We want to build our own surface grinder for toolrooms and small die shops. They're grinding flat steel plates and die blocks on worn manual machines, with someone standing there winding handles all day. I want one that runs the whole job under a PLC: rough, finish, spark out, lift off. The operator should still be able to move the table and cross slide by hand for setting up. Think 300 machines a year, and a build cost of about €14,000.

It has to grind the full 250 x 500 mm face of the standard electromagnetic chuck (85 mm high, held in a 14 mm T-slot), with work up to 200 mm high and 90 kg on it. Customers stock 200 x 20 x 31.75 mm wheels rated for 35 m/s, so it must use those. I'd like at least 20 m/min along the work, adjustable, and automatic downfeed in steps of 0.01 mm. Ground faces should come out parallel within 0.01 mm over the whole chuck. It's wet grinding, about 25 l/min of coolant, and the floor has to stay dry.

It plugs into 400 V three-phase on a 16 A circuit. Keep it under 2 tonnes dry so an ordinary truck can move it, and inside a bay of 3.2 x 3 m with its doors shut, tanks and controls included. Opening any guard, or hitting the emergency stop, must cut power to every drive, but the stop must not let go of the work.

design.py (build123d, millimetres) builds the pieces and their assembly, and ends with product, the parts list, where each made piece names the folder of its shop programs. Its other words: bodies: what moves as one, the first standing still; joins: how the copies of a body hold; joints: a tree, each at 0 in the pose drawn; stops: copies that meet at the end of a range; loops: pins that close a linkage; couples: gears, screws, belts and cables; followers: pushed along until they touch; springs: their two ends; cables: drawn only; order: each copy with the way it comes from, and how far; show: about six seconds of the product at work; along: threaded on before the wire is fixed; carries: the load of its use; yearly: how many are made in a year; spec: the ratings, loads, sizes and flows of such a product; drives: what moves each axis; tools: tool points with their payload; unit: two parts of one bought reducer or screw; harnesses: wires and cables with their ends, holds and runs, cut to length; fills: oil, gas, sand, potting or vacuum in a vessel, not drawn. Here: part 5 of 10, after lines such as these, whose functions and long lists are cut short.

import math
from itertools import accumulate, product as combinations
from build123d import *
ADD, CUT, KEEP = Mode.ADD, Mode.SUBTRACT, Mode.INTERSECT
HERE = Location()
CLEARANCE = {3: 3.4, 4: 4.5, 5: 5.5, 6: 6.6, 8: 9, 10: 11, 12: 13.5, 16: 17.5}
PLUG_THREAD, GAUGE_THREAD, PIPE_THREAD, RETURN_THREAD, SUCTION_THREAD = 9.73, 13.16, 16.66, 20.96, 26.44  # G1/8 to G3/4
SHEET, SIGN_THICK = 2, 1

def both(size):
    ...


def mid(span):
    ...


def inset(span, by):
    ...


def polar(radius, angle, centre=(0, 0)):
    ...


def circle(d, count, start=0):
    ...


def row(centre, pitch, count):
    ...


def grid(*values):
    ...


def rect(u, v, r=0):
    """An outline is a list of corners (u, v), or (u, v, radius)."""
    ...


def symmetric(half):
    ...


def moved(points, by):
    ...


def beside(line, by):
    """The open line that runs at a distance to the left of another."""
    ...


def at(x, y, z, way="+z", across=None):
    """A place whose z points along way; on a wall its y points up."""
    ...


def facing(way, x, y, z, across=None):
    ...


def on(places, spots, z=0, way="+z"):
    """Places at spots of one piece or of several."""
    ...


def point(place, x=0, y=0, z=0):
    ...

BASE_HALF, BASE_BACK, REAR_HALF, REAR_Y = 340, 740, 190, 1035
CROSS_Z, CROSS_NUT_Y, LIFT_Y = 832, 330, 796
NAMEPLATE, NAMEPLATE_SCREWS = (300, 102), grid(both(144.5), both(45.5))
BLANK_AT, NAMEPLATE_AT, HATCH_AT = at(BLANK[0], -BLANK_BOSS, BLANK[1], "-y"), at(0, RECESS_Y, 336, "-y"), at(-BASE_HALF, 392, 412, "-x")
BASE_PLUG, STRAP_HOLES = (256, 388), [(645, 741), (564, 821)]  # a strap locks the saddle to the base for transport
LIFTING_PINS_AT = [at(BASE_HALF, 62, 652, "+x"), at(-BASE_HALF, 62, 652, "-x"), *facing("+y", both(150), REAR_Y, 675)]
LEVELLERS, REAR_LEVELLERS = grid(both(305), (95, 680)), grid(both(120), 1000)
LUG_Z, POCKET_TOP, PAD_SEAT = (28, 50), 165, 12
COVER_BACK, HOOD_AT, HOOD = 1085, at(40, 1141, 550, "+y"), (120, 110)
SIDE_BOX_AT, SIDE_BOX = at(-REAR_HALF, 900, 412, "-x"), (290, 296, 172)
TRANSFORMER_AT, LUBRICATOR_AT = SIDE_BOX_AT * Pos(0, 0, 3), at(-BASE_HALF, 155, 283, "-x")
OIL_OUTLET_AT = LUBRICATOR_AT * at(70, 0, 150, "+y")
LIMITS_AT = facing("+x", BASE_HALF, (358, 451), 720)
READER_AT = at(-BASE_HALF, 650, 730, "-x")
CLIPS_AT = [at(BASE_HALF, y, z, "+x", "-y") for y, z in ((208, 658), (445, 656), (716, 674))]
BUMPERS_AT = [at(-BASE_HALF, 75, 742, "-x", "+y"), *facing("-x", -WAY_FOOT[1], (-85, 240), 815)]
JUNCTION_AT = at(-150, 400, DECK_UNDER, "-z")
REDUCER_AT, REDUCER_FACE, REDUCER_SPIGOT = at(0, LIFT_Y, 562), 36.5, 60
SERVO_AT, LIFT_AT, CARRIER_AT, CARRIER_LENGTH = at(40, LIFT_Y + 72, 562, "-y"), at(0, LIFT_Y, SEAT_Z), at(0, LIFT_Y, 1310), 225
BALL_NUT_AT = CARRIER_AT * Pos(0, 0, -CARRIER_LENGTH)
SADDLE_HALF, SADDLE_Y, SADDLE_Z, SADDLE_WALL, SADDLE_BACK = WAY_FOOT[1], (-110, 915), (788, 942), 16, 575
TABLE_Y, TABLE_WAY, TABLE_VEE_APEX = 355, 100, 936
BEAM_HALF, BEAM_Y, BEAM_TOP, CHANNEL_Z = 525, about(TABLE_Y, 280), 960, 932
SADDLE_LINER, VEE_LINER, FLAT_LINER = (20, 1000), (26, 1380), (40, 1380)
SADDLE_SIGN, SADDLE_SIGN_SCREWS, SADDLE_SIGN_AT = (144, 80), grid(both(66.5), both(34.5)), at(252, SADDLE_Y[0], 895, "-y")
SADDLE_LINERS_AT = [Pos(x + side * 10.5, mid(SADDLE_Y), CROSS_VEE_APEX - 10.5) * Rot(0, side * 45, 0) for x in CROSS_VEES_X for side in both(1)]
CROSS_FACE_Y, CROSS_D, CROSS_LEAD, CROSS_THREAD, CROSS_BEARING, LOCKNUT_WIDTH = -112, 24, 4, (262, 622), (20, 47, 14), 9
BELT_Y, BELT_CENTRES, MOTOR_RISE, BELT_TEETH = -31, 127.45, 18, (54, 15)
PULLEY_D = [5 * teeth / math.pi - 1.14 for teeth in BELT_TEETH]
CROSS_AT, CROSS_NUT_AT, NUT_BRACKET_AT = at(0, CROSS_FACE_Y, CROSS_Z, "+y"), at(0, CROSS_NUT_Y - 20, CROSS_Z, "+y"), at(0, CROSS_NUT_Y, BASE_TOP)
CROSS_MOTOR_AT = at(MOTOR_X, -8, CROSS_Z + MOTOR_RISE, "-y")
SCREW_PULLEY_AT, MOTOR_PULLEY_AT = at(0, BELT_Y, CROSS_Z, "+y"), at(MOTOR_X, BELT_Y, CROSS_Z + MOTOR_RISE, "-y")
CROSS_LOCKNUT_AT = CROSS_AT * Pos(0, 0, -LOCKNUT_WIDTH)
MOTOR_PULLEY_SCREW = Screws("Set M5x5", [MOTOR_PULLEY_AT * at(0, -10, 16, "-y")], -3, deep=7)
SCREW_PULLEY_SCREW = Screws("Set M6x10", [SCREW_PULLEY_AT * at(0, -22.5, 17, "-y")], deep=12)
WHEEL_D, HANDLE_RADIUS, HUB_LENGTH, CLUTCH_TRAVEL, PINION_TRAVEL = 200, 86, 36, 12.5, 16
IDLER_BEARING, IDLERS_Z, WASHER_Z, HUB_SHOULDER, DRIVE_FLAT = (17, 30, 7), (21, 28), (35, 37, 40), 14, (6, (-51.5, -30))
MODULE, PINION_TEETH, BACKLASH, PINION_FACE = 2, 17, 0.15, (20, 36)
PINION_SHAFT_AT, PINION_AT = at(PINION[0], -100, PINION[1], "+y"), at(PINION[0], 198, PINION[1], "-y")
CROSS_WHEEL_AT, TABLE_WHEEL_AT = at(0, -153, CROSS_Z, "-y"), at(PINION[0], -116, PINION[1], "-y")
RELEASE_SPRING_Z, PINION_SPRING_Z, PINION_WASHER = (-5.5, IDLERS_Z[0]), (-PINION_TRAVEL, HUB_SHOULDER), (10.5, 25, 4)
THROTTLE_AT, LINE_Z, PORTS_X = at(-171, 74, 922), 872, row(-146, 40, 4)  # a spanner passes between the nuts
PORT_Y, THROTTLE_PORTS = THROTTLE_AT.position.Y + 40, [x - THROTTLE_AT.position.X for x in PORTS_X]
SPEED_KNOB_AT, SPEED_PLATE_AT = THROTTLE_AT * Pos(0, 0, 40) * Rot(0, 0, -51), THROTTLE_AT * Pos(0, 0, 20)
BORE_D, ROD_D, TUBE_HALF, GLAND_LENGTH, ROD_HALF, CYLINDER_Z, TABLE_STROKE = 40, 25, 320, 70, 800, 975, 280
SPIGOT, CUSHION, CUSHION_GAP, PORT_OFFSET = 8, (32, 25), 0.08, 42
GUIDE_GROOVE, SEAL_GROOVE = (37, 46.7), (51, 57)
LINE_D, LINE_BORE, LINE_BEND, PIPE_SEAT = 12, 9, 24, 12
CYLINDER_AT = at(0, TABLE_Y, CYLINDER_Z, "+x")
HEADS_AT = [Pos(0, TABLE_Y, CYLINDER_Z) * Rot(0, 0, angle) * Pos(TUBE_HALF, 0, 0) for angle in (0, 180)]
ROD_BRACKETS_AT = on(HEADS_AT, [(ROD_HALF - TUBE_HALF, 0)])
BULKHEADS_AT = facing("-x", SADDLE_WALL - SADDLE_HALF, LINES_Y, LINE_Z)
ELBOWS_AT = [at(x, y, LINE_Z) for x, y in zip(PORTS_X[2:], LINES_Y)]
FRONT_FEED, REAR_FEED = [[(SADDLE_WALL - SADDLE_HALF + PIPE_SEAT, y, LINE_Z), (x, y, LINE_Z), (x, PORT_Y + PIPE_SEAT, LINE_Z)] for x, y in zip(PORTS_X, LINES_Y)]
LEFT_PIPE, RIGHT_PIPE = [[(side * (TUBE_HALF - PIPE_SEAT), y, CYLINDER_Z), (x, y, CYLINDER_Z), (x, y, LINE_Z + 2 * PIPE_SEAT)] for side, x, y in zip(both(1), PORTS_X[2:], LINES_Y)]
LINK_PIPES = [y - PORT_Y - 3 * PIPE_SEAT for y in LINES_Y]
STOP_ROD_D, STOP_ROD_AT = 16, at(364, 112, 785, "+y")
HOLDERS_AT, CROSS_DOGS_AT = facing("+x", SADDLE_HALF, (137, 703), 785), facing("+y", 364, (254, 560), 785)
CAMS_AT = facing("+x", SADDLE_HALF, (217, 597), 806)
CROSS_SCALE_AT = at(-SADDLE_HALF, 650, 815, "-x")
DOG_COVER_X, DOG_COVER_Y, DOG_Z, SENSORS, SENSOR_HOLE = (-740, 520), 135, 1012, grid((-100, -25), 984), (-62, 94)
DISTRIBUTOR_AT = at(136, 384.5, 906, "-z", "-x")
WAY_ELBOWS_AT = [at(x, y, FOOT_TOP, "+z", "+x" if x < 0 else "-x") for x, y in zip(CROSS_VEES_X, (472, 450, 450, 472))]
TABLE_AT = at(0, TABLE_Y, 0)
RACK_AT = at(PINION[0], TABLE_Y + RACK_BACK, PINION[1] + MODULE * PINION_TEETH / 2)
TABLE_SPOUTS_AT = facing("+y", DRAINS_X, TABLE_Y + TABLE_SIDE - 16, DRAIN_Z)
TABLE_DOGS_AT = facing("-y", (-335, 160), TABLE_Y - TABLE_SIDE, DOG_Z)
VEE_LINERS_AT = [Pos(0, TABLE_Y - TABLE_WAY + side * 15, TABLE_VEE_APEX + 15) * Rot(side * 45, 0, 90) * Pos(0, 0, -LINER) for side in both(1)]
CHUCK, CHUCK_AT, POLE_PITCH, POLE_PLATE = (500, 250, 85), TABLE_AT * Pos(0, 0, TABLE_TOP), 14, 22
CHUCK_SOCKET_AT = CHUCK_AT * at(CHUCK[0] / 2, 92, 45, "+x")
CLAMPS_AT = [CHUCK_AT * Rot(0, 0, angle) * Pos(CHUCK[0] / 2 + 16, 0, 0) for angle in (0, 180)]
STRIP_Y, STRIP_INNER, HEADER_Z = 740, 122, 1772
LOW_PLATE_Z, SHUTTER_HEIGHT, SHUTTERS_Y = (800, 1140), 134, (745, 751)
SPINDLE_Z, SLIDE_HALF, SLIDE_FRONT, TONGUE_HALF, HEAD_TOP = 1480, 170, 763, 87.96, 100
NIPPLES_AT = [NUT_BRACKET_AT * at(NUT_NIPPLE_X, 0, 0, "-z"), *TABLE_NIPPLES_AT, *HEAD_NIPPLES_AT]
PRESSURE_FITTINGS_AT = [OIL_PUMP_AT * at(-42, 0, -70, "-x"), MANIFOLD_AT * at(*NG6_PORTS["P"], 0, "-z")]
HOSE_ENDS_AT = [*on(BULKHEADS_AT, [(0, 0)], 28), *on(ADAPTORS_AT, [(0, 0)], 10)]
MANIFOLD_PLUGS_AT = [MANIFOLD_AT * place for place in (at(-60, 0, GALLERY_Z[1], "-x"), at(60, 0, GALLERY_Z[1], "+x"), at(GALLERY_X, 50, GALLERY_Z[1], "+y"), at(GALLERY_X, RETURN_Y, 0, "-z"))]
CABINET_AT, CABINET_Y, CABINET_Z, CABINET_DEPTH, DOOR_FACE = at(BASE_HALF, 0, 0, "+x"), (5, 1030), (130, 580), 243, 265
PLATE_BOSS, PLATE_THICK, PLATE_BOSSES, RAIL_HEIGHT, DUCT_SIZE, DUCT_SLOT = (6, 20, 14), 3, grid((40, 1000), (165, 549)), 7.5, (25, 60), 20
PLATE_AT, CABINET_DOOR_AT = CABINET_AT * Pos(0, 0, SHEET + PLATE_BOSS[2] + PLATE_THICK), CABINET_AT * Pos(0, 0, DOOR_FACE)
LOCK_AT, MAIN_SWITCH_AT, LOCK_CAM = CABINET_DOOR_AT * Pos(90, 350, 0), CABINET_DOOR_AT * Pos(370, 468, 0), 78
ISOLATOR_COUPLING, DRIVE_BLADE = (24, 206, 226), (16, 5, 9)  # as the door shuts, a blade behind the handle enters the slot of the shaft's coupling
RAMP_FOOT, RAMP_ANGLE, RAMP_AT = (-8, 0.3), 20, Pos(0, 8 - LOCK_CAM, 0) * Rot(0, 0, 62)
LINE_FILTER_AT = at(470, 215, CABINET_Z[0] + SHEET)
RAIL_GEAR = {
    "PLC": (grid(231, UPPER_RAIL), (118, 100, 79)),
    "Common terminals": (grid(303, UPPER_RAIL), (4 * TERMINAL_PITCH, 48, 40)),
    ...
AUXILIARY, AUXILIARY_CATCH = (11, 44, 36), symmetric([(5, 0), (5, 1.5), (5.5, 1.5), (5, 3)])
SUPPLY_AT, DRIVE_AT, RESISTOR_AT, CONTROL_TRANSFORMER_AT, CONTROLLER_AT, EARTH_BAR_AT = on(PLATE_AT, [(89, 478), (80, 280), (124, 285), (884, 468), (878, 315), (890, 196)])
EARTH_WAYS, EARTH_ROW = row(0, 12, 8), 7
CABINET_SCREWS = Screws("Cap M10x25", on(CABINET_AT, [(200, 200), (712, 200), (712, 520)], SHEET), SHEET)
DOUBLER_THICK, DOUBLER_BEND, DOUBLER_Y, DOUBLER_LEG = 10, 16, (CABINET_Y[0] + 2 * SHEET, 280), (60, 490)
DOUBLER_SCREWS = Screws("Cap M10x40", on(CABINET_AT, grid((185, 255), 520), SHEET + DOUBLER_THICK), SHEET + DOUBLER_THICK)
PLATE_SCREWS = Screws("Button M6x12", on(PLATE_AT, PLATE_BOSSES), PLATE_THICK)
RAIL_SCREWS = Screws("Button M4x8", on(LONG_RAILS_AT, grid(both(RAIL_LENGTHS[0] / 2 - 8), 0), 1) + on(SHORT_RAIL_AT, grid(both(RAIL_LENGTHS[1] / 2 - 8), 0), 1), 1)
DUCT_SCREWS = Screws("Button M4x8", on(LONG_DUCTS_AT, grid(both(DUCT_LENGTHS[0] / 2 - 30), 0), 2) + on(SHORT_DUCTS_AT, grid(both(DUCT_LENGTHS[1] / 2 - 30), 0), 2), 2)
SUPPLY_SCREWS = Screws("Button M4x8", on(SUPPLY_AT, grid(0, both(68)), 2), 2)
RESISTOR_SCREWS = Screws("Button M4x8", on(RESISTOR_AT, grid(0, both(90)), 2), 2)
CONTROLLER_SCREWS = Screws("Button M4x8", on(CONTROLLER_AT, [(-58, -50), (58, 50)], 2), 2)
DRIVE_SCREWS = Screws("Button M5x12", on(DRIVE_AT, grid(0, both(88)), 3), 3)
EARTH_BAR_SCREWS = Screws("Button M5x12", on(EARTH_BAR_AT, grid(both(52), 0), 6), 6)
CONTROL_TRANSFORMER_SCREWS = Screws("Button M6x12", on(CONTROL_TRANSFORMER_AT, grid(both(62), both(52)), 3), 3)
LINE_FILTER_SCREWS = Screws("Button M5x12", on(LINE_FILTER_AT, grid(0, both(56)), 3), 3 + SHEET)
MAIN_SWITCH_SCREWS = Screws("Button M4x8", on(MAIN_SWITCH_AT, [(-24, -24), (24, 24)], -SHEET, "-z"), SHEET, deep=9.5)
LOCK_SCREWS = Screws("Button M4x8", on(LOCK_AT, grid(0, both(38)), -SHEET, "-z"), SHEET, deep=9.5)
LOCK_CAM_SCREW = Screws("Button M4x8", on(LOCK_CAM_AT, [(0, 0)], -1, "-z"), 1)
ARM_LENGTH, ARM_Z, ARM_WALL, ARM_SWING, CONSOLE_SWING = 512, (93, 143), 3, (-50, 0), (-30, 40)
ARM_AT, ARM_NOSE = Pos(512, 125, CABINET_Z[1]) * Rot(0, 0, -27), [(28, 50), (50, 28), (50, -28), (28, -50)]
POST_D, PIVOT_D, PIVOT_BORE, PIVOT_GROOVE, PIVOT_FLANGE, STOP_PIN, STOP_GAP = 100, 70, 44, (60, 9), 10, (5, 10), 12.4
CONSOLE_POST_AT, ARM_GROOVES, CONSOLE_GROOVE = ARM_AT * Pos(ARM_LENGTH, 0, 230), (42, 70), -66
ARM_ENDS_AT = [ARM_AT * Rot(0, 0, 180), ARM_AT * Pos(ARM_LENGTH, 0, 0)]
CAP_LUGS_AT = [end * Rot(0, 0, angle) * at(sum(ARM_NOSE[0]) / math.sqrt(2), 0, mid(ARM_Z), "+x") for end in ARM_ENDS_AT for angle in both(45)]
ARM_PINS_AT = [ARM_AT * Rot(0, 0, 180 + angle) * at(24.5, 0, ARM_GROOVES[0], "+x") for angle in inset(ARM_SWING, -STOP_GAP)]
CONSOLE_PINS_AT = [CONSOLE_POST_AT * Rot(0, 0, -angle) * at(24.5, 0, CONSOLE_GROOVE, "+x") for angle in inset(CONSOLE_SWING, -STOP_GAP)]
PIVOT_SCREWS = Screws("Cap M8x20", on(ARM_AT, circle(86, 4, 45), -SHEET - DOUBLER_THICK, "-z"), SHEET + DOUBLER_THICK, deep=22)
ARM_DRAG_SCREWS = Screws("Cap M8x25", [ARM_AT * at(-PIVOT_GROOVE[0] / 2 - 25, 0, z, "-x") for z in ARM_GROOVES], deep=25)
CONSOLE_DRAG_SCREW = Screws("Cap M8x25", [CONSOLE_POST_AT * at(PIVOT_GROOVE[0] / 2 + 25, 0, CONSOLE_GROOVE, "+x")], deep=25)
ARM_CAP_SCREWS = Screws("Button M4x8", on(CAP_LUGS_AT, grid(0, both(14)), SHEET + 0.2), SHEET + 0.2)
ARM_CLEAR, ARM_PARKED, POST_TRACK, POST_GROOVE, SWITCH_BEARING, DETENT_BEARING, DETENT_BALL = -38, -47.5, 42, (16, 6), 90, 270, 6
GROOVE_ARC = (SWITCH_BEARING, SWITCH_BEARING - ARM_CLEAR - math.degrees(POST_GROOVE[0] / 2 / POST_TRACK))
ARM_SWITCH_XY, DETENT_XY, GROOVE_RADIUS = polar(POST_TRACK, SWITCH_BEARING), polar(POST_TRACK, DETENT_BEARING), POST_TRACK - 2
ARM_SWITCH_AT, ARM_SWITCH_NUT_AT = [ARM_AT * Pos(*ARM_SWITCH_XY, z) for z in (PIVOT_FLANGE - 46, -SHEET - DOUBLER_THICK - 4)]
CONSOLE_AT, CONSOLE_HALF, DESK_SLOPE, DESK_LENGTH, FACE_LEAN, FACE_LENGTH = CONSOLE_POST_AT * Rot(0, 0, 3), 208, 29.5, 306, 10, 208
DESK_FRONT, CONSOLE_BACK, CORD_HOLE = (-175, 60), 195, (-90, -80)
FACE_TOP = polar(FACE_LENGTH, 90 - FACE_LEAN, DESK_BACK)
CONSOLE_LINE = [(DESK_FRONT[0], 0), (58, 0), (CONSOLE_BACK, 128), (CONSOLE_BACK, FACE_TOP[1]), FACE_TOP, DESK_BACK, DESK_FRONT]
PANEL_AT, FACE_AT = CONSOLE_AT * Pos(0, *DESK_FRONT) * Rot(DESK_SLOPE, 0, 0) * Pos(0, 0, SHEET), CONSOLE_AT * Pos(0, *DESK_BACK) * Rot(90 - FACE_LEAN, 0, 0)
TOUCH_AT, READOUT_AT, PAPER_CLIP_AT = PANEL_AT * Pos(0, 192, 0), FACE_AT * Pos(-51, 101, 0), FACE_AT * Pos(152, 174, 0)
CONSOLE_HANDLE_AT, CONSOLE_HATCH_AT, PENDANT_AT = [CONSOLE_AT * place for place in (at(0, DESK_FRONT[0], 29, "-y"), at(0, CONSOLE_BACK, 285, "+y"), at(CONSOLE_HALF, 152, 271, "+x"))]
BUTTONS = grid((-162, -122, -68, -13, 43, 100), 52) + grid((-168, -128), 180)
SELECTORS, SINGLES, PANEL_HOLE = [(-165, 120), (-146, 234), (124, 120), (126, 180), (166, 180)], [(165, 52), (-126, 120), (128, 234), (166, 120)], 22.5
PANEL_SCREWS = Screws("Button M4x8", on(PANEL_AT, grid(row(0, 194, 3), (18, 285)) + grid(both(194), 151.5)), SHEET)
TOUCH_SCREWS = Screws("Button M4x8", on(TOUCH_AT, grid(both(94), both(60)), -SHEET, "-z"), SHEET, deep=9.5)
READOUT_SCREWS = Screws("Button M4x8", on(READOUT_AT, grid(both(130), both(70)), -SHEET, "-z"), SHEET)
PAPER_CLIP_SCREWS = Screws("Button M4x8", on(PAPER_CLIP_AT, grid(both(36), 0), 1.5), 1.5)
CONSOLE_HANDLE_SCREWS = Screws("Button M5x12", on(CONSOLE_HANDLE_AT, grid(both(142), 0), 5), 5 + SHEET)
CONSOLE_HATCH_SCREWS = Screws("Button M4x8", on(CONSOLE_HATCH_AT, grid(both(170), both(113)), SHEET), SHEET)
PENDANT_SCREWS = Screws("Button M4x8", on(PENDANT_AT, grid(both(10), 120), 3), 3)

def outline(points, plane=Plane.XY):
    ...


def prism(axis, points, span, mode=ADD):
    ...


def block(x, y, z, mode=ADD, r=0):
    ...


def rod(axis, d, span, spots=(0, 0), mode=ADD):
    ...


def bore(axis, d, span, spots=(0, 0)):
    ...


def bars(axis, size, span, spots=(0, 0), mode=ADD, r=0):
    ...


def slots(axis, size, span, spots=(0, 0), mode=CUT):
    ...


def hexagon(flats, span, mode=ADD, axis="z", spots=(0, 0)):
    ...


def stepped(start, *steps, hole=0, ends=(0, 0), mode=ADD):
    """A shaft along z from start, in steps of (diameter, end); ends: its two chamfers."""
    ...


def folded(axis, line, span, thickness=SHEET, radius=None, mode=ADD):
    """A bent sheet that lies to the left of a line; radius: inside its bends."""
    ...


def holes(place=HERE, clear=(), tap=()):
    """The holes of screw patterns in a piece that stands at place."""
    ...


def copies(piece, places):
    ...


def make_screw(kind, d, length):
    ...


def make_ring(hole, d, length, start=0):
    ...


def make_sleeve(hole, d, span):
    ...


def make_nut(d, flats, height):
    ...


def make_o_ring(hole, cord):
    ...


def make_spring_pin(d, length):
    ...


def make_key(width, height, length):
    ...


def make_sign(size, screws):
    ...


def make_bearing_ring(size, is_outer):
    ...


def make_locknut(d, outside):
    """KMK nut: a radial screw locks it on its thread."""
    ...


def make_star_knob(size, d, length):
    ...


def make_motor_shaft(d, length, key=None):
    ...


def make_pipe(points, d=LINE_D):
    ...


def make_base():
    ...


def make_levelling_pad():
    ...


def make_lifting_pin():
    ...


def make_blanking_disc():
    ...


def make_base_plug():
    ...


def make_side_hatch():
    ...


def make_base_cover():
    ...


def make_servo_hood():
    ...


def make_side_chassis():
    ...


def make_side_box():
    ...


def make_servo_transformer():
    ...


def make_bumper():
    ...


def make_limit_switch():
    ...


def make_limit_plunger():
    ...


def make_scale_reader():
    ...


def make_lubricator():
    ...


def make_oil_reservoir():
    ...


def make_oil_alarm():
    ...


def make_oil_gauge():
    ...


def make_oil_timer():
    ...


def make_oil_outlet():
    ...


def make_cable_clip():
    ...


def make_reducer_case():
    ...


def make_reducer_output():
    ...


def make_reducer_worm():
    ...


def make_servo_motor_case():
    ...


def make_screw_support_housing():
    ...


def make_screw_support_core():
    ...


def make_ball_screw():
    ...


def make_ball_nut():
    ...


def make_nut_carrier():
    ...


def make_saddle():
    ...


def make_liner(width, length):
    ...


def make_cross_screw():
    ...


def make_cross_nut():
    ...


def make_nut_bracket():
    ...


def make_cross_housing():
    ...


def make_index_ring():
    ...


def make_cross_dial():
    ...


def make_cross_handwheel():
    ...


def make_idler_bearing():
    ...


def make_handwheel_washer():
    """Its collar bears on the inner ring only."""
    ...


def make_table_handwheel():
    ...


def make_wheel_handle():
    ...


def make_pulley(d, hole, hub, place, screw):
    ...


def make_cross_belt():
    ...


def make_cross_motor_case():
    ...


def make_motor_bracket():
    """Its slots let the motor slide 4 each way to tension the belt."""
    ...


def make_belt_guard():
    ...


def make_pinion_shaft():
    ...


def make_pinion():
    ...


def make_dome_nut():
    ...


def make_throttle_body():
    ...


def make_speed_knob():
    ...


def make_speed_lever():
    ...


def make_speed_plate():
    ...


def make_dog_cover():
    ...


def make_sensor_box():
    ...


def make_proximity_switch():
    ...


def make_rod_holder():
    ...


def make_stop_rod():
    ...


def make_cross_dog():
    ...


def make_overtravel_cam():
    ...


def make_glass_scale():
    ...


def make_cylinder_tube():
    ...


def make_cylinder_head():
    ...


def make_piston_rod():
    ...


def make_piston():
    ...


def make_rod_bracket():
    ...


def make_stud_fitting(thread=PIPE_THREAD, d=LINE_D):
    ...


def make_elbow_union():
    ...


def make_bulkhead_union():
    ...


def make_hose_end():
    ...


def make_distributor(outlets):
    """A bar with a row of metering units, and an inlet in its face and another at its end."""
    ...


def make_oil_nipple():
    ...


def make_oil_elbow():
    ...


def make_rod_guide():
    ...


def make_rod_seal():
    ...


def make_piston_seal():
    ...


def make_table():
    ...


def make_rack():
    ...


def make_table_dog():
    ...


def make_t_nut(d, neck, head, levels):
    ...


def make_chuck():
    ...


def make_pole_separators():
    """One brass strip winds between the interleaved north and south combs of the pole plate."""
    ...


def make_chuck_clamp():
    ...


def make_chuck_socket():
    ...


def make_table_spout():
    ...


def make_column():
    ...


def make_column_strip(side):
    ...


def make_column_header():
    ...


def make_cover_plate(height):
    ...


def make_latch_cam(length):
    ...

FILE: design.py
def make_document_pocket():
    with BuildPart() as piece:
        bars("z", (260, 230), (0, 24), r=4)
        block(both(127), (-112, 115), (1.5, 22), CUT)
        slots("z", (40, 150), (22, 24), grid(both(80), -15))
        bore("z", 100, (22, 24), (0, 125))
        bore("z", 24, (22, 24))
        slots("z", (22, 70), (22, 24), (0, -75))
    return piece.part


def make_lock_plate():
    with BuildPart() as piece:
        bars("z", (28, 104), (0, 8), r=4)
        rod("z", 22, (-23.9, 0))
        bore("z", 10.1, (-24, 8))
        holes(LOCK_AT, tap=[LOCK_SCREWS])
    return piece.part


def make_lock_handle():
    with BuildPart() as piece:
        bars("z", (18, 70), (8.1, 13), (0, -10), r=4)
        rod("z", 10, (-24.1, 9))
        bars("z", (7, 7), (-27.1, -24.1))
        holes(LOCK_AT, tap=[LOCK_CAM_SCREW])
    return piece.part


def make_lock_cam():
    """Its ramp draws the door onto the gasket."""
    with BuildPart() as piece:
        add(make_latch_cam(LOCK_CAM))
        ramp = outline([RAMP_FOOT, polar(12, RAMP_ANGLE, RAMP_FOOT), polar(12, 90, RAMP_FOOT)], Plane(RAMP_AT * Plane.XZ.location))
        extrude(ramp, 30, both=True, mode=CUT)
    return piece.part


def make_main_switch_plate():
    with BuildPart() as piece:
        bars("z", (66, 66), (0, 9), r=5)
        rod("z", 22, (-8, 0))
        bore("z", 10.1, (-8, 9))
        holes(MAIN_SWITCH_AT, tap=[MAIN_SWITCH_SCREWS])
    return piece.part


def make_main_switch_knob():
    with BuildPart() as piece:
        stepped(-12, (16, -8.1), (10, 9.1), (52, 22))
        bars("z", DRIVE_BLADE[:2], (-12 - DRIVE_BLADE[2], -12))
        bars("z", (14, 54), (22, 42), r=4)
    return piece.part


def make_cable_gland():
    with BuildPart() as piece:
        stepped(-9, (20, 0), (23, 26), ends=(0, 2))
        hexagon(25, (0, 6))
        bore("z", 16, (-9, 26))
    return piece.part


def make_mounting_plate():
    with BuildPart() as piece:
        block((28, 1010), (153, 560), (-PLATE_THICK, 0), r=6)
        bore("z", 22, (-PLATE_THICK, 0), [tuple(point(PLATE_AT.inverse() * screw)[:2]) for screw in CABINET_SCREWS.places + DOUBLER_SCREWS.places])
        holes(PLATE_AT, [PLATE_SCREWS], [RAIL_SCREWS, DUCT_SCREWS, SUPPLY_SCREWS, RESISTOR_SCREWS, CONTROLLER_SCREWS, DRIVE_SCREWS, EARTH_BAR_SCREWS, CONTROL_TRANSFORMER_SCREWS])
    return piece.part


def make_rail(length):
    """DIN rail 35 x 7.5."""
    with BuildPart() as piece:
        prism("x", symmetric([(13.5, 0), (13.5, RAIL_HEIGHT - 1), (17.5, RAIL_HEIGHT - 1), (17.5, RAIL_HEIGHT), (12.5, RAIL_HEIGHT), (12.5, 1)]), both(length / 2))
        bore("z", CLEARANCE[4], (0, 1), grid(both(length / 2 - 8), 0))
    return piece.part


def make_wiring_duct(length, mouths=()):
    """Where other ducts meet it, its fingers are broken out."""
    with BuildPart() as piece:
        width, height = DUCT_SIZE
        bars("z", (length, width), (0, height))
        bars("z", (length, width - 3), (2, height), mode=CUT)
        bars("z", (12, width), (10, height), grid(row(0, DUCT_SLOT, length // DUCT_SLOT), 0), CUT)
        for x in mouths:
            bars("z", (32, width), (10, height), (x, 0), CUT)
        bore("z", CLEARANCE[4], (0, 2), grid(both(length / 2 - 30), 0))
        bars("x", (1, 1.5), both(length / 2), grid(both(width / 2), height - 3), CUT)
    return piece.part


def make_duct_lid(length):
    with BuildPart() as piece:
        half, top = DUCT_SIZE[0] / 2, DUCT_SIZE[1]
        prism("x", symmetric([(half, top), (half, top - 2.4), (half - 0.45, top - 2.4), (half, top - 3.7), (half + 1.2, top - 3.7), (half + 1.2, top + 1.5)]), both(length / 2))
    return piece.part


def rail_foot(width):
    """Two hooks that snap round the rail's edges."""
    for side in both(1):
        prism("x", [(side * y, z) for y, z in ((17.5, 0), (17.5, -1), (16.9, -1), (17.5, -3), (19.5, -3), (19.5, 0))], both(width / 2))


def make_switchgear(name, shoulder, poles, knob=None):
    """A case with a row of terminal screws on each shoulder."""
    with BuildPart() as piece:
        width, height, depth = RAIL_GEAR[name][1]
        bars("z", (width, height), (0, shoulder))
        bars("z", (width, 0.56 * height), (shoulder, depth))
        rail_foot(width)
        bore("z", min(6.5, 0.7 * width / poles), (shoulder - 3, shoulder), grid(row(0, width / poles, poles), both(0.39 * height)))
        if knob:
            bars("z", knob[:2], (depth, depth + knob[2]), r=1.5)
    return piece.part


def make_plc():
    with BuildPart() as piece:
        width, height, depth = RAIL_GEAR["PLC"][1]
        add(make_switchgear("PLC", 62, 20))
        bars("z", (1, height), (depth - 1, depth), grid((-18, 18), 0), CUT)
        bars("z", (34, 3), (depth - 1, depth), grid(38, both(14)), CUT)
    return piece.part


def make_motor_breaker():
    with BuildPart() as piece:
        depth = RAIL_GEAR["Motor breaker"][1][2]
        add(make_switchgear("Motor breaker", 62, 3, (9, 30, 12)))
        rod("z", 30, (depth, depth + 4))
    return piece.part


def make_isolator():
    with BuildPart() as piece:
        add(make_switchgear("Isolator", 50, 3))
        bore("z", 10.1, (50, 70))
    return piece.part


def make_isolator_shaft():
    with BuildPart() as piece:
        (d, start, end), slot = ISOLATOR_COUPLING, DRIVE_BLADE[1] / 2 + 0.5
        rod("z", 10, (50, 76))
        bars("z", (7, 7), (76, start))
        rod("z", 36, (128, 131))
        bore("z", 7, (128, 131), (0, 12))
        rod("z", d, (start, end))
        prism("x", symmetric([(slot + 2, end), (slot, end - 3), (slot, end - DRIVE_BLADE[2] - 2)]), both(d), CUT)
    return piece.part


def make_contactor():
    with BuildPart() as piece:
        add(make_switchgear("Contactor", 62, 4))
        prism("x", moved(AUXILIARY_CATCH, (0, RAIL_GEAR["Contactor"][1][2])), both(22))
    return piece.part


def make_auxiliary_contact():
    with BuildPart() as piece:
        bars("z", AUXILIARY[:2], (0, AUXILIARY[2]))
        prism("x", AUXILIARY_CATCH, both(22), CUT)
        bore("z", 6, (AUXILIARY[2] - 3, AUXILIARY[2]), grid(0, both(15)))
    return piece.part


def make_power_supply():
    with BuildPart() as piece:
        bars("z", (97, 124), (0, 36))
        bars("z", (20, 148), (0, 2))
        bore("z", 6, (35, 36), grid(row(0, 14, 6), row(8, 14, 7)))
        holes(SUPPLY_AT, [SUPPLY_SCREWS])
    return piece.part


def make_servo_drive():
    with BuildPart() as piece:
        bars("z", (56, 162), (0, 170), r=3)
        bars("z", (56, 190), (0, 3))
        bars("z", (40, 16), (169, 170), (0, 66), CUT)
        bars("x", (3, 50), (27, 28), grid(row(0, 12, 9), 115), CUT)
        holes(DRIVE_AT, [DRIVE_SCREWS])
    return piece.part


def make_brake_resistor():
    with BuildPart() as piece:
        bars("z", (24, 165), (0, 60))
        bars("z", (24, 192), (0, 2))
        bars("y", (4, 4), both(83), grid(both(12), row(32, 10, 5)), CUT)
        holes(RESISTOR_AT, [RESISTOR_SCREWS])
    return piece.part

def make_control_transformer():
    with BuildPart() as piece:
        bars("z", (140, 120), (0, 3))
        bars("z", (150, 88), (3, 90))
        bars("z", (84, 102), (10, 110), r=8)
        bars("z", (46, 22), (110, 126), grid(0, both(30)), r=1)
        bore("z", 5, (123, 126), grid(row(0, 7, 6), both(30)))
        holes(CONTROL_TRANSFORMER_AT, [CONTROL_TRANSFORMER_SCREWS])
    return piece.part


def make_chuck_controller():
    with BuildPart() as piece:
        bars("z", (130, 112), (0, 2))
        bars("z", (130, 80), (2, 72))
        rod("z", 13, (72, 80), grid(row(0, 26, 4), 12))
        bore("z", 6, (70, 72), grid(row(0, 10, 12), -33))
        holes(CONTROLLER_AT, [CONTROLLER_SCREWS])
    return piece.part


def make_earth_bar():
    with BuildPart() as piece:
        bars("z", (118, 28), (0, 6))
        rod("z", 8, (6, 10), grid(EARTH_WAYS, both(EARTH_ROW)))
        holes(EARTH_BAR_AT, [EARTH_BAR_SCREWS])
    return piece.part


def make_line_filter():
    with BuildPart() as piece:
        bars("z", (100, 98), (0, 70), r=4)
        bars("z", (70, 68), (69, 70), mode=CUT, r=3)
        bars("z", (60, 126), (0, 3))
        holes(LINE_FILTER_AT, [LINE_FILTER_SCREWS])
    return piece.part


def make_earth_stud():
    with BuildPart() as piece:
        stepped(0, (18, 1), (5, 14))
        hexagon(8, (0, 4))
    return piece.part


def pivot_grooves(place, levels, pins):
    for z in levels:
        stepped(z - PIVOT_GROOVE[1] / 2, (PIVOT_D + 1, z + PIVOT_GROOVE[1] / 2), hole=PIVOT_GROOVE[0], mode=CUT)
    with Locations(*[place.inverse() * pin for pin in pins]):
        Cylinder(STOP_PIN[0] / 2, 12, mode=CUT)


def make_arm_pivot():
    with BuildPart() as piece:
        stepped(0, (POST_D + 4, PIVOT_FLANGE), (PIVOT_D - 0.08, ARM_Z[0] - 3), hole=PIVOT_BORE, ends=(0, 1.5))
        pivot_grooves(ARM_AT, ARM_GROOVES, ARM_PINS_AT)
        bore("z", 12, (0, PIVOT_FLANGE), ARM_SWITCH_XY)
        bore("z", 10, (0, PIVOT_FLANGE), DETENT_XY)
        holes(ARM_AT, tap=[PIVOT_SCREWS])
    return piece.part


def make_console_pivot():
    with BuildPart() as piece:
        stepped(-84, (PIVOT_D - 0.08, -PIVOT_FLANGE), (POST_D, 0), hole=PIVOT_BORE, ends=(1.5, 0))
        pivot_grooves(CONSOLE_POST_AT, [CONSOLE_GROOVE], CONSOLE_PINS_AT)
    return piece.part


def make_pivot_doubler():
    with BuildPart() as piece:
        back, roof = BASE_HALF + SHEET, CABINET_Z[1] - SHEET
        folded("y", [(BASE_HALF + CABINET_DEPTH - SHEET, roof), (back, roof), (back, DOUBLER_LEG[1])], DOUBLER_Y, DOUBLER_THICK, DOUBLER_BEND)
        block((back, back + 1.5 * DOUBLER_THICK + DOUBLER_BEND), (DOUBLER_Y[0], DOUBLER_LEG[0]), (DOUBLER_LEG[1], roof), CUT)
        for spot, d in (((0, 0), PIVOT_BORE), (ARM_SWITCH_XY, CLEARANCE[12]), (DETENT_XY, CLEARANCE[10])):
            bore("z", d, (roof - DOUBLER_THICK, roof), tuple(point(ARM_AT, *spot)[:2]))
        holes(clear=[PIVOT_SCREWS, DOUBLER_SCREWS])
    return piece.part


def make_arm_post():
    with BuildPart() as piece:
        stepped(PIVOT_FLANGE, (POST_D, ARM_Z[0]), hole=PIVOT_D)
        with BuildSketch(Plane.XY.offset(PIVOT_FLANGE)):
            with BuildLine(mode=Mode.PRIVATE) as arc:
                CenterArc((0, 0), GROOVE_RADIUS, GROOVE_ARC[0], GROOVE_ARC[1] - GROOVE_ARC[0])
            SlotArc(arc.wire(), POST_GROOVE[0])
        extrude(amount=POST_GROOVE[1], mode=CUT)
        bore("z", DETENT_BALL - 1.2, (PIVOT_FLANGE, PIVOT_FLANGE + 3), polar(POST_TRACK, DETENT_BEARING - ARM_PARKED))
        holes(ARM_AT, tap=[ARM_DRAG_SCREWS])
    return piece.part


def make_console_post():
    with BuildPart() as piece:
        stepped(ARM_Z[1] - 230, (POST_D, -PIVOT_FLANGE), hole=PIVOT_D)
        holes(CONSOLE_POST_AT, tap=[CONSOLE_DRAG_SCREW])
    return piece.part


def make_park_detent():
    with BuildPart() as piece:
        stepped(-17, (10, 2), ends=(0.8, 0.5))
        Sphere(DETENT_BALL / 2)
        hexagon(5, (-17, -13), CUT)
    return piece.part


def make_arm_tube():
    with BuildPart() as piece:
        half, span = ARM_NOSE[0][1], (-ARM_NOSE[1][0], ARM_LENGTH + ARM_NOSE[1][0])
        prism("x", rect(both(half), ARM_Z, 5), span)
        prism("x", rect(both(half - ARM_WALL), inset(ARM_Z, ARM_WALL), 2), span, CUT)
        prism("z", moved(ARM_NOSE, (ARM_LENGTH, 0)) + [(-x, -y) for x, y in ARM_NOSE], ARM_Z, KEEP)
        bore("z", 56, (ARM_Z[0], mid(ARM_Z)))
        bore("z", 56, (mid(ARM_Z), ARM_Z[1]), (ARM_LENGTH, 0))
    return piece.part


def make_arm_cap(has_hole):
    with BuildPart() as piece:
        folded("z", beside(ARM_NOSE, 0.2), ARM_Z)
        holes(ARM_ENDS_AT[0], [ARM_CAP_SCREWS])
        if has_hole:
            bore("x", 20.2, (40, 60), (0, mid(ARM_Z)))
    return piece.part


def make_cap_lug():
    with BuildPart() as piece:
        bars("z", (16, ARM_Z[1] - ARM_Z[0] - 2 * ARM_WALL), (-5, 0))
        holes(CAP_LUGS_AT[0], tap=[ARM_CAP_SCREWS])
    return piece.part


def make_console_face():
    with BuildPart() as piece:
        folded("x", [(CONSOLE_BACK - SHEET, FACE_TOP[1]), *CONSOLE_LINE[4:], (DESK_FRONT[0], SHEET)], both(CONSOLE_HALF - SHEET))
        for place, opening in ((PANEL_AT, rect(both(186), (26, 277), 6)), (READOUT_AT, rect(both(110), both(50), 6))):
            extrude(outline(opening, Plane(CONSOLE_AT.inverse() * place)), 5, both=True, mode=CUT)
        holes(CONSOLE_AT, [READOUT_SCREWS, CONSOLE_HANDLE_SCREWS], [PANEL_SCREWS, PAPER_CLIP_SCREWS])
    return piece.part


def make_console_back():
    with BuildPart() as piece:
        folded("x", CONSOLE_LINE[:4], both(CONSOLE_HALF - SHEET))
        bore("z", PIVOT_BORE, (0, SHEET))
        bore("z", 12, (0, SHEET), CORD_HOLE)
        bars("y", (320, 206), (CONSOLE_BACK - SHEET, CONSOLE_BACK), (0, 285), CUT, 8)
        holes(CONSOLE_AT, tap=[CONSOLE_HATCH_SCREWS])
    return piece.part


def make_console_side(has_hook):
    with BuildPart() as piece:
        prism("x", [(*corner, r * SHEET) for corner, r in zip(CONSOLE_LINE, (0, 2, 2, 0, 2, 1, 2))], both(SHEET / 2))
        if has_hook:
            holes(CONSOLE_AT * Pos(CONSOLE_HALF - SHEET / 2, 0, 0), tap=[PENDANT_SCREWS])
    return piece.part


def make_console_hatch():
    with BuildPart() as piece:
        bars("z", (360, 246), (0, SHEET), r=4)
        holes(CONSOLE_HATCH_AT, [CONSOLE_HATCH_SCREWS])
    return piece.part


def make_control_panel():
    with BuildPart() as piece:
        block(both(201), (11, 292), (-SHEET, 0), r=3)
        bars("z", (172, 132), (-SHEET, 0), (0, 192), CUT, 2)
        bore("z", PANEL_HOLE, (-SHEET, 0), BUTTONS + SELECTORS + SINGLES)
        holes(PANEL_AT, [PANEL_SCREWS, TOUCH_SCREWS])
    return piece.part


def make_touch_panel():
    with BuildPart() as piece:
        bars("z", (210, 156), (0, 9), r=4)
        bars("z", (170, 130), (-34, 0), r=2)
        bars("z", (172, 134), (8, 9), mode=CUT)
        bars("z", (172, 134), (8, 9))
        bars("z", (152, 90), (8, 9), mode=CUT)
        holes(TOUCH_AT, tap=[TOUCH_SCREWS])
    return piece.part


def make_touch_screen():
    with BuildPart() as piece:
        bars("z", (152, 90), (8, 8.8))
    return piece.part


def make_readout():
    with BuildPart() as piece:
        bars("z", (290, 186), (0, 26), r=12)
        chamfer(piece.faces().sort_by(Axis.Z)[-1].edges(), 6)
        bars("z", (256, 154), (24, 26), mode=CUT, r=3)
        holes(READOUT_AT, tap=[READOUT_SCREWS])
    return piece.part


def make_readout_screen():
    with BuildPart() as piece:
        block((-118, 36), (-34, 66), (24, 24.6))
    return piece.part


def make_readout_keys():
    with BuildPart() as piece:
        block((-122, 122), (-72, -40), (24, 24.3))
        block((44, 122), (-40, 66), (24, 24.3))
        bars("z", (15, 24), (24.3, 25.5), grid(row(-41, 19.5, 8), -56))
        bars("z", (11, 13), (24.3, 25.5), grid(row(83, 15, 5), row(-3, 20, 7)))
    return piece.part


def panel_body(depth, rim):
    """What all 22 mm units share: rim and threaded neck, and with a depth also a contact block."""
    stepped(-14, (22, 0), (29, rim), ends=(0, 1))
    if depth:
        bars("z", (18, 12), (-depth, -14))


def make_button_body():
    with BuildPart() as piece:
        panel_body(45, 11)
        bore("z", 23, (7, 11))
    return piece.part


def make_selector_knob():
    with BuildPart() as piece:
        rod("z", 23, (7, 14))
        bars("z", (7, 26), (14, 28), r=2)
    return piece.part


def make_stop_mushroom():
    with BuildPart() as piece:
        stepped(7, (23, 20), (40, 32), ends=(0, 3))
    return piece.part


def make_chuck_potentiometer():
    with BuildPart() as piece:
        panel_body(30, 4)
        stepped(4, (26, 22), ends=(0, 2))
        bore("z", 4, (8, 22), circle(28, 10))
    return piece.part


def make_buzzer():
    with BuildPart() as piece:
        panel_body(30, 16)
        bore("z", 2.5, (14, 16), circle(16, 8))
    return piece.part


def make_panel_plug():
    with BuildPart() as piece:
        panel_body(0, 2.5)
    return piece.part


def make_paper_clip():
    with BuildPart() as piece:
        bars("z", (100, 34), (0, 1.5), r=4)
        rod("x", 9, both(46), (11, 5.5))
        block(both(46), (-15, -9), (1.5, 5))
        holes(PAPER_CLIP_AT, [PAPER_CLIP_SCREWS])
    return piece.part


def make_console_handle():
    with BuildPart() as piece:
        rod("x", 30, both(110), (0, 44))
        for side in both(1):
            prism("y", [(side * x, *rest) for x, *rest in [(122, 0), (156, 0), (156, 20), (128, 62, 14), (100, 62), (100, 26)]], both(19))
        bore("z", 12, (5, 62), grid(both(142), 0))
        holes(CONSOLE_HANDLE_AT, [CONSOLE_HANDLE_SCREWS])
    return piece.part


def make_pendant():
    with BuildPart() as piece:
        block(both(18), (0, 130), (0, 3), r=3)
        block(both(32), (0, 80), (3, 30), r=10)
        stepped(3, (84, 30), ends=(0, 3))
        rod("z", 16, (30, 42), grid(both(16), 56))
        rod("y", 13, (-100, 0), (0, 18))
        bore("z", 10.1, (18, 30))
        holes(PENDANT_AT, [PENDANT_SCREWS])
    return piece.part


def make_pendant_dial():
    with BuildPart() as piece:
        stepped(18.2, (10, 30.2), (62, 40), (46, 56), ends=(0, 2))
        rod("z", 8, (56, 74), (0, -15))
    return piece.part


def make_tie_bridge():
    with BuildPart() as piece:
        bars("z", (12, 10), (0, 6))
        bars("z", (6, 10), (2, 4), mode=CUT)
    return piece.part


def make_tie_mount():
    with BuildPart() as piece:
        add(make_tie_bridge())
        block((-18, 6), both(7), (0, 2), r=2)
        bore("z", CLEARANCE[4], (0, 2), (-12, 0))
    return piece.part


if __name__ == "__main__":
    assembly = Compound(children=[
        HERE * make_base(),  # Base-1
        *copies(make_levelling_pad(), on(HERE, LEVELLERS + REAR_LEVELLERS)),  # Levelling pad
        *copies(make_nut(20, 30, 10), on(HERE, LEVELLERS + REAR_LEVELLERS, LUG_Z[1])),  # Levelling nut
        *copies(make_lifting_pin(), LIFTING_PINS_AT),  # Lifting pin
        BLANK_AT * make_blanking_disc(),  # Blanking disc-1
        at(BASE_PLUG[0], 0, BASE_PLUG[1], "-y") * make_base_plug(),  # Base plug-1
        NAMEPLATE_AT * make_sign(NAMEPLATE, NAMEPLATE_SCREWS),  # Name plate-1
        HATCH_AT * make_side_hatch(),  # Side hatch-1
        at(0, COVER_BACK, 0, "+y") * make_base_cover(),  # Base cover-1
        HOOD_AT * make_servo_hood(),  # Servo hood-1
        SIDE_BOX_AT * make_side_chassis(),  # Side chassis-1
        SIDE_BOX_AT * make_side_box(),  # Side box-1
        TRANSFORMER_AT * make_servo_transformer(),  # Servo transformer-1
        *copies(make_bumper(), BUMPERS_AT),  # Bumper
        *copies(make_limit_switch(), LIMITS_AT),  # Limit switch
        *copies(make_limit_plunger(), LIMITS_AT),  # Limit plunger
        READER_AT * make_scale_reader(),  # Scale reader-1
        LUBRICATOR_AT * make_lubricator(),  # Lubricator-1
        LUBRICATOR_AT * make_oil_reservoir(),  # Oil reservoir-1
        LUBRICATOR_AT * at(80, 74, 88, "+x") * make_oil_alarm(),  # Oil alarm-1
        LUBRICATOR_AT * Pos(-45, 35, 125) * make_oil_gauge(),  # Oil gauge-1
        LUBRICATOR_AT * Pos(-32, 82, 125) * make_oil_timer(),  # Oil timer-1
        OIL_OUTLET_AT * make_oil_outlet(),  # Oil outlet-1
        *copies(make_cable_clip(), CLIPS_AT),  # Cable clip
        REDUCER_AT * make_reducer_case(),  # Reducer case-1
        REDUCER_AT * make_reducer_output(),  # Reducer output-1
        SERVO_AT * make_reducer_worm(),  # Reducer worm-1
        SERVO_AT * make_servo_motor_case(),  # Servo motor case-1
        SERVO_AT * make_motor_shaft(19, 35, (6, 2.5)),  # Servo motor shaft-1
        LIFT_AT * make_screw_support_housing(),  # Screw support housing-1
        LIFT_AT * make_screw_support_core(),  # Screw support core-1
        LIFT_AT * make_ball_screw(),  # Ball screw-1
        BALL_NUT_AT * make_ball_nut(),  # Ball nut-1
        LIFT_AT * Pos(0, 5.5, -255) * make_key(6, 6, 50),  # Screw key-1
        CARRIER_AT * make_nut_carrier(),  # Nut carrier-1
        HERE * make_saddle(),  # Saddle-1
        *copies(make_liner(*SADDLE_LINER), SADDLE_LINERS_AT),  # Saddle liner
        SADDLE_SIGN_AT * make_sign(SADDLE_SIGN, SADDLE_SIGN_SCREWS),  # Saddle sign plate-1
        CROSS_AT * make_cross_screw(),  # Cross screw-1
        CROSS_NUT_AT * make_cross_nut(),  # Cross nut-1
        NUT_BRACKET_AT * make_nut_bracket(),  # Nut bracket-1
        CROSS_AT * make_cross_housing(),  # Cross housing-1
        *copies(make_bearing_ring(CROSS_BEARING, False), [CROSS_AT * Pos(0, 0, z) for z in (0, CROSS_BEARING[2])]),  # Cross bearing inner
        *copies(make_bearing_ring(CROSS_BEARING, True), [CROSS_AT * Pos(0, 0, z) for z in (0, CROSS_BEARING[2])]),  # Cross bearing outer
        CROSS_LOCKNUT_AT * make_locknut(20, 32),  # Cross locknut-1
        CROSS_AT * make_index_ring(),  # Index ring-1
        CROSS_AT * make_cross_dial(),  # Cross dial-1
        CROSS_WHEEL_AT * make_cross_handwheel(),  # Cross handwheel-1
        *copies(make_idler_bearing(), [CROSS_WHEEL_AT * Pos(0, 0, z) for z in IDLERS_Z]),  # Idler bearing
        CROSS_WHEEL_AT * make_handwheel_washer(),  # Handwheel washer-1
        *copies(make_wheel_handle(), on([CROSS_WHEEL_AT, TABLE_WHEEL_AT], [(0, -HANDLE_RADIUS)], 53)),  # Wheel handle
        SCREW_PULLEY_AT * make_pulley(PULLEY_D[0], 25, 45, SCREW_PULLEY_AT, SCREW_PULLEY_SCREW),  # Screw pulley-1
        MOTOR_PULLEY_AT * make_pulley(PULLEY_D[1], 10, 26, MOTOR_PULLEY_AT, MOTOR_PULLEY_SCREW),  # Motor pulley-1
        at(0, BELT_Y, CROSS_Z, "-y") * make_cross_belt(),  # Cross belt-1
        CROSS_MOTOR_AT * make_cross_motor_case(),  # Cross motor case-1
        CROSS_MOTOR_AT * make_motor_shaft(10, 46),  # Cross motor shaft-1
        CROSS_MOTOR_AT * make_motor_bracket(),  # Motor bracket-1
        HERE * make_belt_guard(),  # Belt guard-1
        *copies(make_ring(20, 26, 30), [PINION_SHAFT_AT, PINION_AT * Pos(0, 0, PINION_FACE[1])]),  # Pinion bush
        PINION_SHAFT_AT * make_pinion_shaft(),  # Pinion shaft-1
        PINION_AT * make_pinion(),  # Pinion-1
        PINION_AT * at(0, -14, 10, "+y") * make_spring_pin(5, 28),  # Pinion pin-1
        *copies(make_spring_pin(5, 40), on(CROSS_WHEEL_AT, [(0, -20)], -8, "+y")),  # Clutch pin
        CROSS_WHEEL_AT * make_sleeve(17.6, 20.4, RELEASE_SPRING_Z),  # Release spring-1
        TABLE_WHEEL_AT * make_sleeve(21.8, 25, PINION_SPRING_Z),  # Pinion spring-1
        TABLE_WHEEL_AT * make_table_handwheel(),  # Table handwheel-1
        TABLE_WHEEL_AT * Pos(0, 0, HUB_LENGTH) * make_ring(*PINION_WASHER),  # Pinion washer-1
        TABLE_WHEEL_AT * Pos(0, 0, HUB_LENGTH + PINION_WASHER[2]) * make_dome_nut(),  # Dome nut-1
        THROTTLE_AT * make_throttle_body(),  # Throttle body-1
        THROTTLE_AT * make_ring(0, 12, 86, -29.5),  # Throttle spool-1
        SPEED_KNOB_AT * make_speed_knob(),  # Speed knob-1
        SPEED_KNOB_AT * at(0, 0, 19, "+x") * make_speed_lever(),  # Speed lever-1
        SPEED_PLATE_AT * make_speed_plate(),  # Speed plate-1
        HERE * make_dog_cover(),  # Dog cover-1
        HERE * make_sensor_box(),  # Sensor box-1
        *copies(make_proximity_switch(), [at(x, DOG_COVER_Y - 36, z, "+y") for x, z in SENSORS] + [ARM_SWITCH_AT]),  # Proximity switch
        *copies(make_nut(12, 17, 4), [at(x, y, z, "+y") for y in (DOG_COVER_Y - 4, DOG_COVER_Y + SHEET) for x, z in SENSORS] + [ARM_SWITCH_NUT_AT]),  # Sensor nut
        *copies(make_rod_holder(), HOLDERS_AT),  # Rod holder
        STOP_ROD_AT * make_stop_rod(),  # Stop rod-1
        *copies(make_cross_dog(), CROSS_DOGS_AT),  # Cross dog
        *copies(make_star_knob(20, 6, 18), on(CROSS_DOGS_AT, [(-STOP_ROD_D / 2, 0)], 0, "-x")),  # Dog knob
        *copies(make_overtravel_cam(), CAMS_AT),  # Overtravel cam
        CROSS_SCALE_AT * make_glass_scale(),  # Cross scale-1
        CYLINDER_AT * make_cylinder_tube(),  # Cylinder tube-1
        *copies(make_cylinder_head(), HEADS_AT),  # Cylinder head
        CYLINDER_AT * make_piston_rod(),  # Piston rod-1
        CYLINDER_AT * make_piston(),  # Piston-1
        *copies(make_piston_seal(), [CYLINDER_AT * Pos(0, 0, z) for z in both(20)]),  # Piston seal
        *copies(make_o_ring(24.6, 1.8), [CYLINDER_AT * Pos(0, 0, z) for z in both(9)]),  # Piston bore seal
        *copies(make_rod_guide(), on(HEADS_AT, [(mid(GUIDE_GROOVE), 0)], 0, "+x")),  # Rod guide
        *copies(make_rod_seal(), on(HEADS_AT, [(mid(SEAL_GROOVE), 0)], 0, "+x")),  # Rod seal
        *copies(make_ring(ROD_D, ROD_D + 8, 5), on(HEADS_AT, [(GLAND_LENGTH - 5, 0)], 0, "+x")),  # Rod wiper
        *copies(make_o_ring(36.8, 1.8), on(HEADS_AT, [(-3.8, 0)], 0, "+x")),  # Tube seal
        CYLINDER_AT * at(-18, 0, 0, "+x") * make_spring_pin(6, 36),  # Piston pin-1
        *copies(make_rod_bracket(), ROD_BRACKETS_AT),  # Rod bracket
        *copies(make_nut(16, 24, 14.8), on(ROD_BRACKETS_AT, [(22, 0)], 0, "+x")),  # Rod nut
        *copies(make_stud_fitting(), [*on(HEADS_AT, [(0, PORT_OFFSET)], 0, "-x"), *facing("+y", PORTS_X, PORT_Y, LINE_Z), *PRESSURE_FITTINGS_AT]),  # Stud fitting
        *copies(make_elbow_union(), ELBOWS_AT),  # Elbow union
        *copies(make_bulkhead_union(), BULKHEADS_AT),  # Bulkhead union
        *copies(make_nut(18, 24, 6), on(BULKHEADS_AT, [(0, 0)], SADDLE_WALL)),  # Bulkhead nut
        *copies(make_hose_end(), HOSE_ENDS_AT),  # Hose end
        *copies(make_screw("Set", PLUG_THREAD, 7), [*on(HEADS_AT, [(27, 58)], 0, "+y"), *MANIFOLD_PLUGS_AT]),  # Port plug
        HERE * make_pipe(LEFT_PIPE),  # Left cylinder pipe-1
        HERE * make_pipe(RIGHT_PIPE),  # Right cylinder pipe-1
        HERE * make_pipe(FRONT_FEED),  # Front feed pipe-1
        HERE * make_pipe(REAR_FEED),  # Rear feed pipe-1

        at(PORTS_X[2], PORT_Y + PIPE_SEAT, LINE_Z, "+y") * make_ring(LINE_BORE, LINE_D, LINK_PIPES[0]),  # Short link pipe-1
        at(PORTS_X[3], PORT_Y + PIPE_SEAT, LINE_Z, "+y") * make_ring(LINE_BORE, LINE_D, LINK_PIPES[1]),  # Long link pipe-1
        JUNCTION_AT * make_distributor(3),  # Oil junction-1
        DISTRIBUTOR_AT * make_distributor(7),  # Saddle distributor-1
        *copies(make_oil_nipple(), NIPPLES_AT),  # Oil nipple
        *copies(make_oil_elbow(), WAY_ELBOWS_AT),  # Oil elbow
        TABLE_AT * make_table(),  # Table-1
        *copies(make_liner(*VEE_LINER), VEE_LINERS_AT),  # Table vee liner
        at(0, TABLE_Y + TABLE_WAY, BEAM_TOP, "+z", "+y") * make_liner(*FLAT_LINER),  # Table flat liner-1
        RACK_AT * make_rack(),  # Rack-1
        *copies(make_table_dog(), TABLE_DOGS_AT),  # Table dog
        *copies(make_t_nut(6, 7.7, 13, (-11, -5, -1)), TABLE_DOGS_AT),  # Dog nut
        *copies(make_table_spout(), TABLE_SPOUTS_AT),  # Table spout
        CHUCK_AT * make_chuck(),  # Chuck-1
        CHUCK_AT * make_pole_separators(),  # Pole separators-1
        CHUCK_SOCKET_AT * make_chuck_socket(),  # Chuck socket-1
        *copies(make_chuck_clamp(), CLAMPS_AT),  # Chuck clamp
        *copies(make_t_nut(12, 13.6, 22, (-22.5, -14.5, -6.5)), CLAMPS_AT),  # T nut
        HERE * make_column(),  # Column-1
        HERE * make_column_strip(-1),  # Left column strip-1
        HERE * make_column_strip(1),  # Right column strip-1
        HERE * make_column_header(),  # Column header-1
        *copies(make_cover_plate(SHUTTER_HEIGHT), [at(0, SHUTTERS_Y[0], HEADER_Z - SHUTTER_HEIGHT), at(0, SHUTTERS_Y[1], SPINDLE_Z + HEAD_TOP)]),  # Top cover plate
        at(0, SHUTTERS_Y[0], LOW_PLATE_Z[0]) * make_cover_plate(LOW_PLATE_Z[1] - LOW_PLATE_Z[0]),  # Bottom cover plate-1
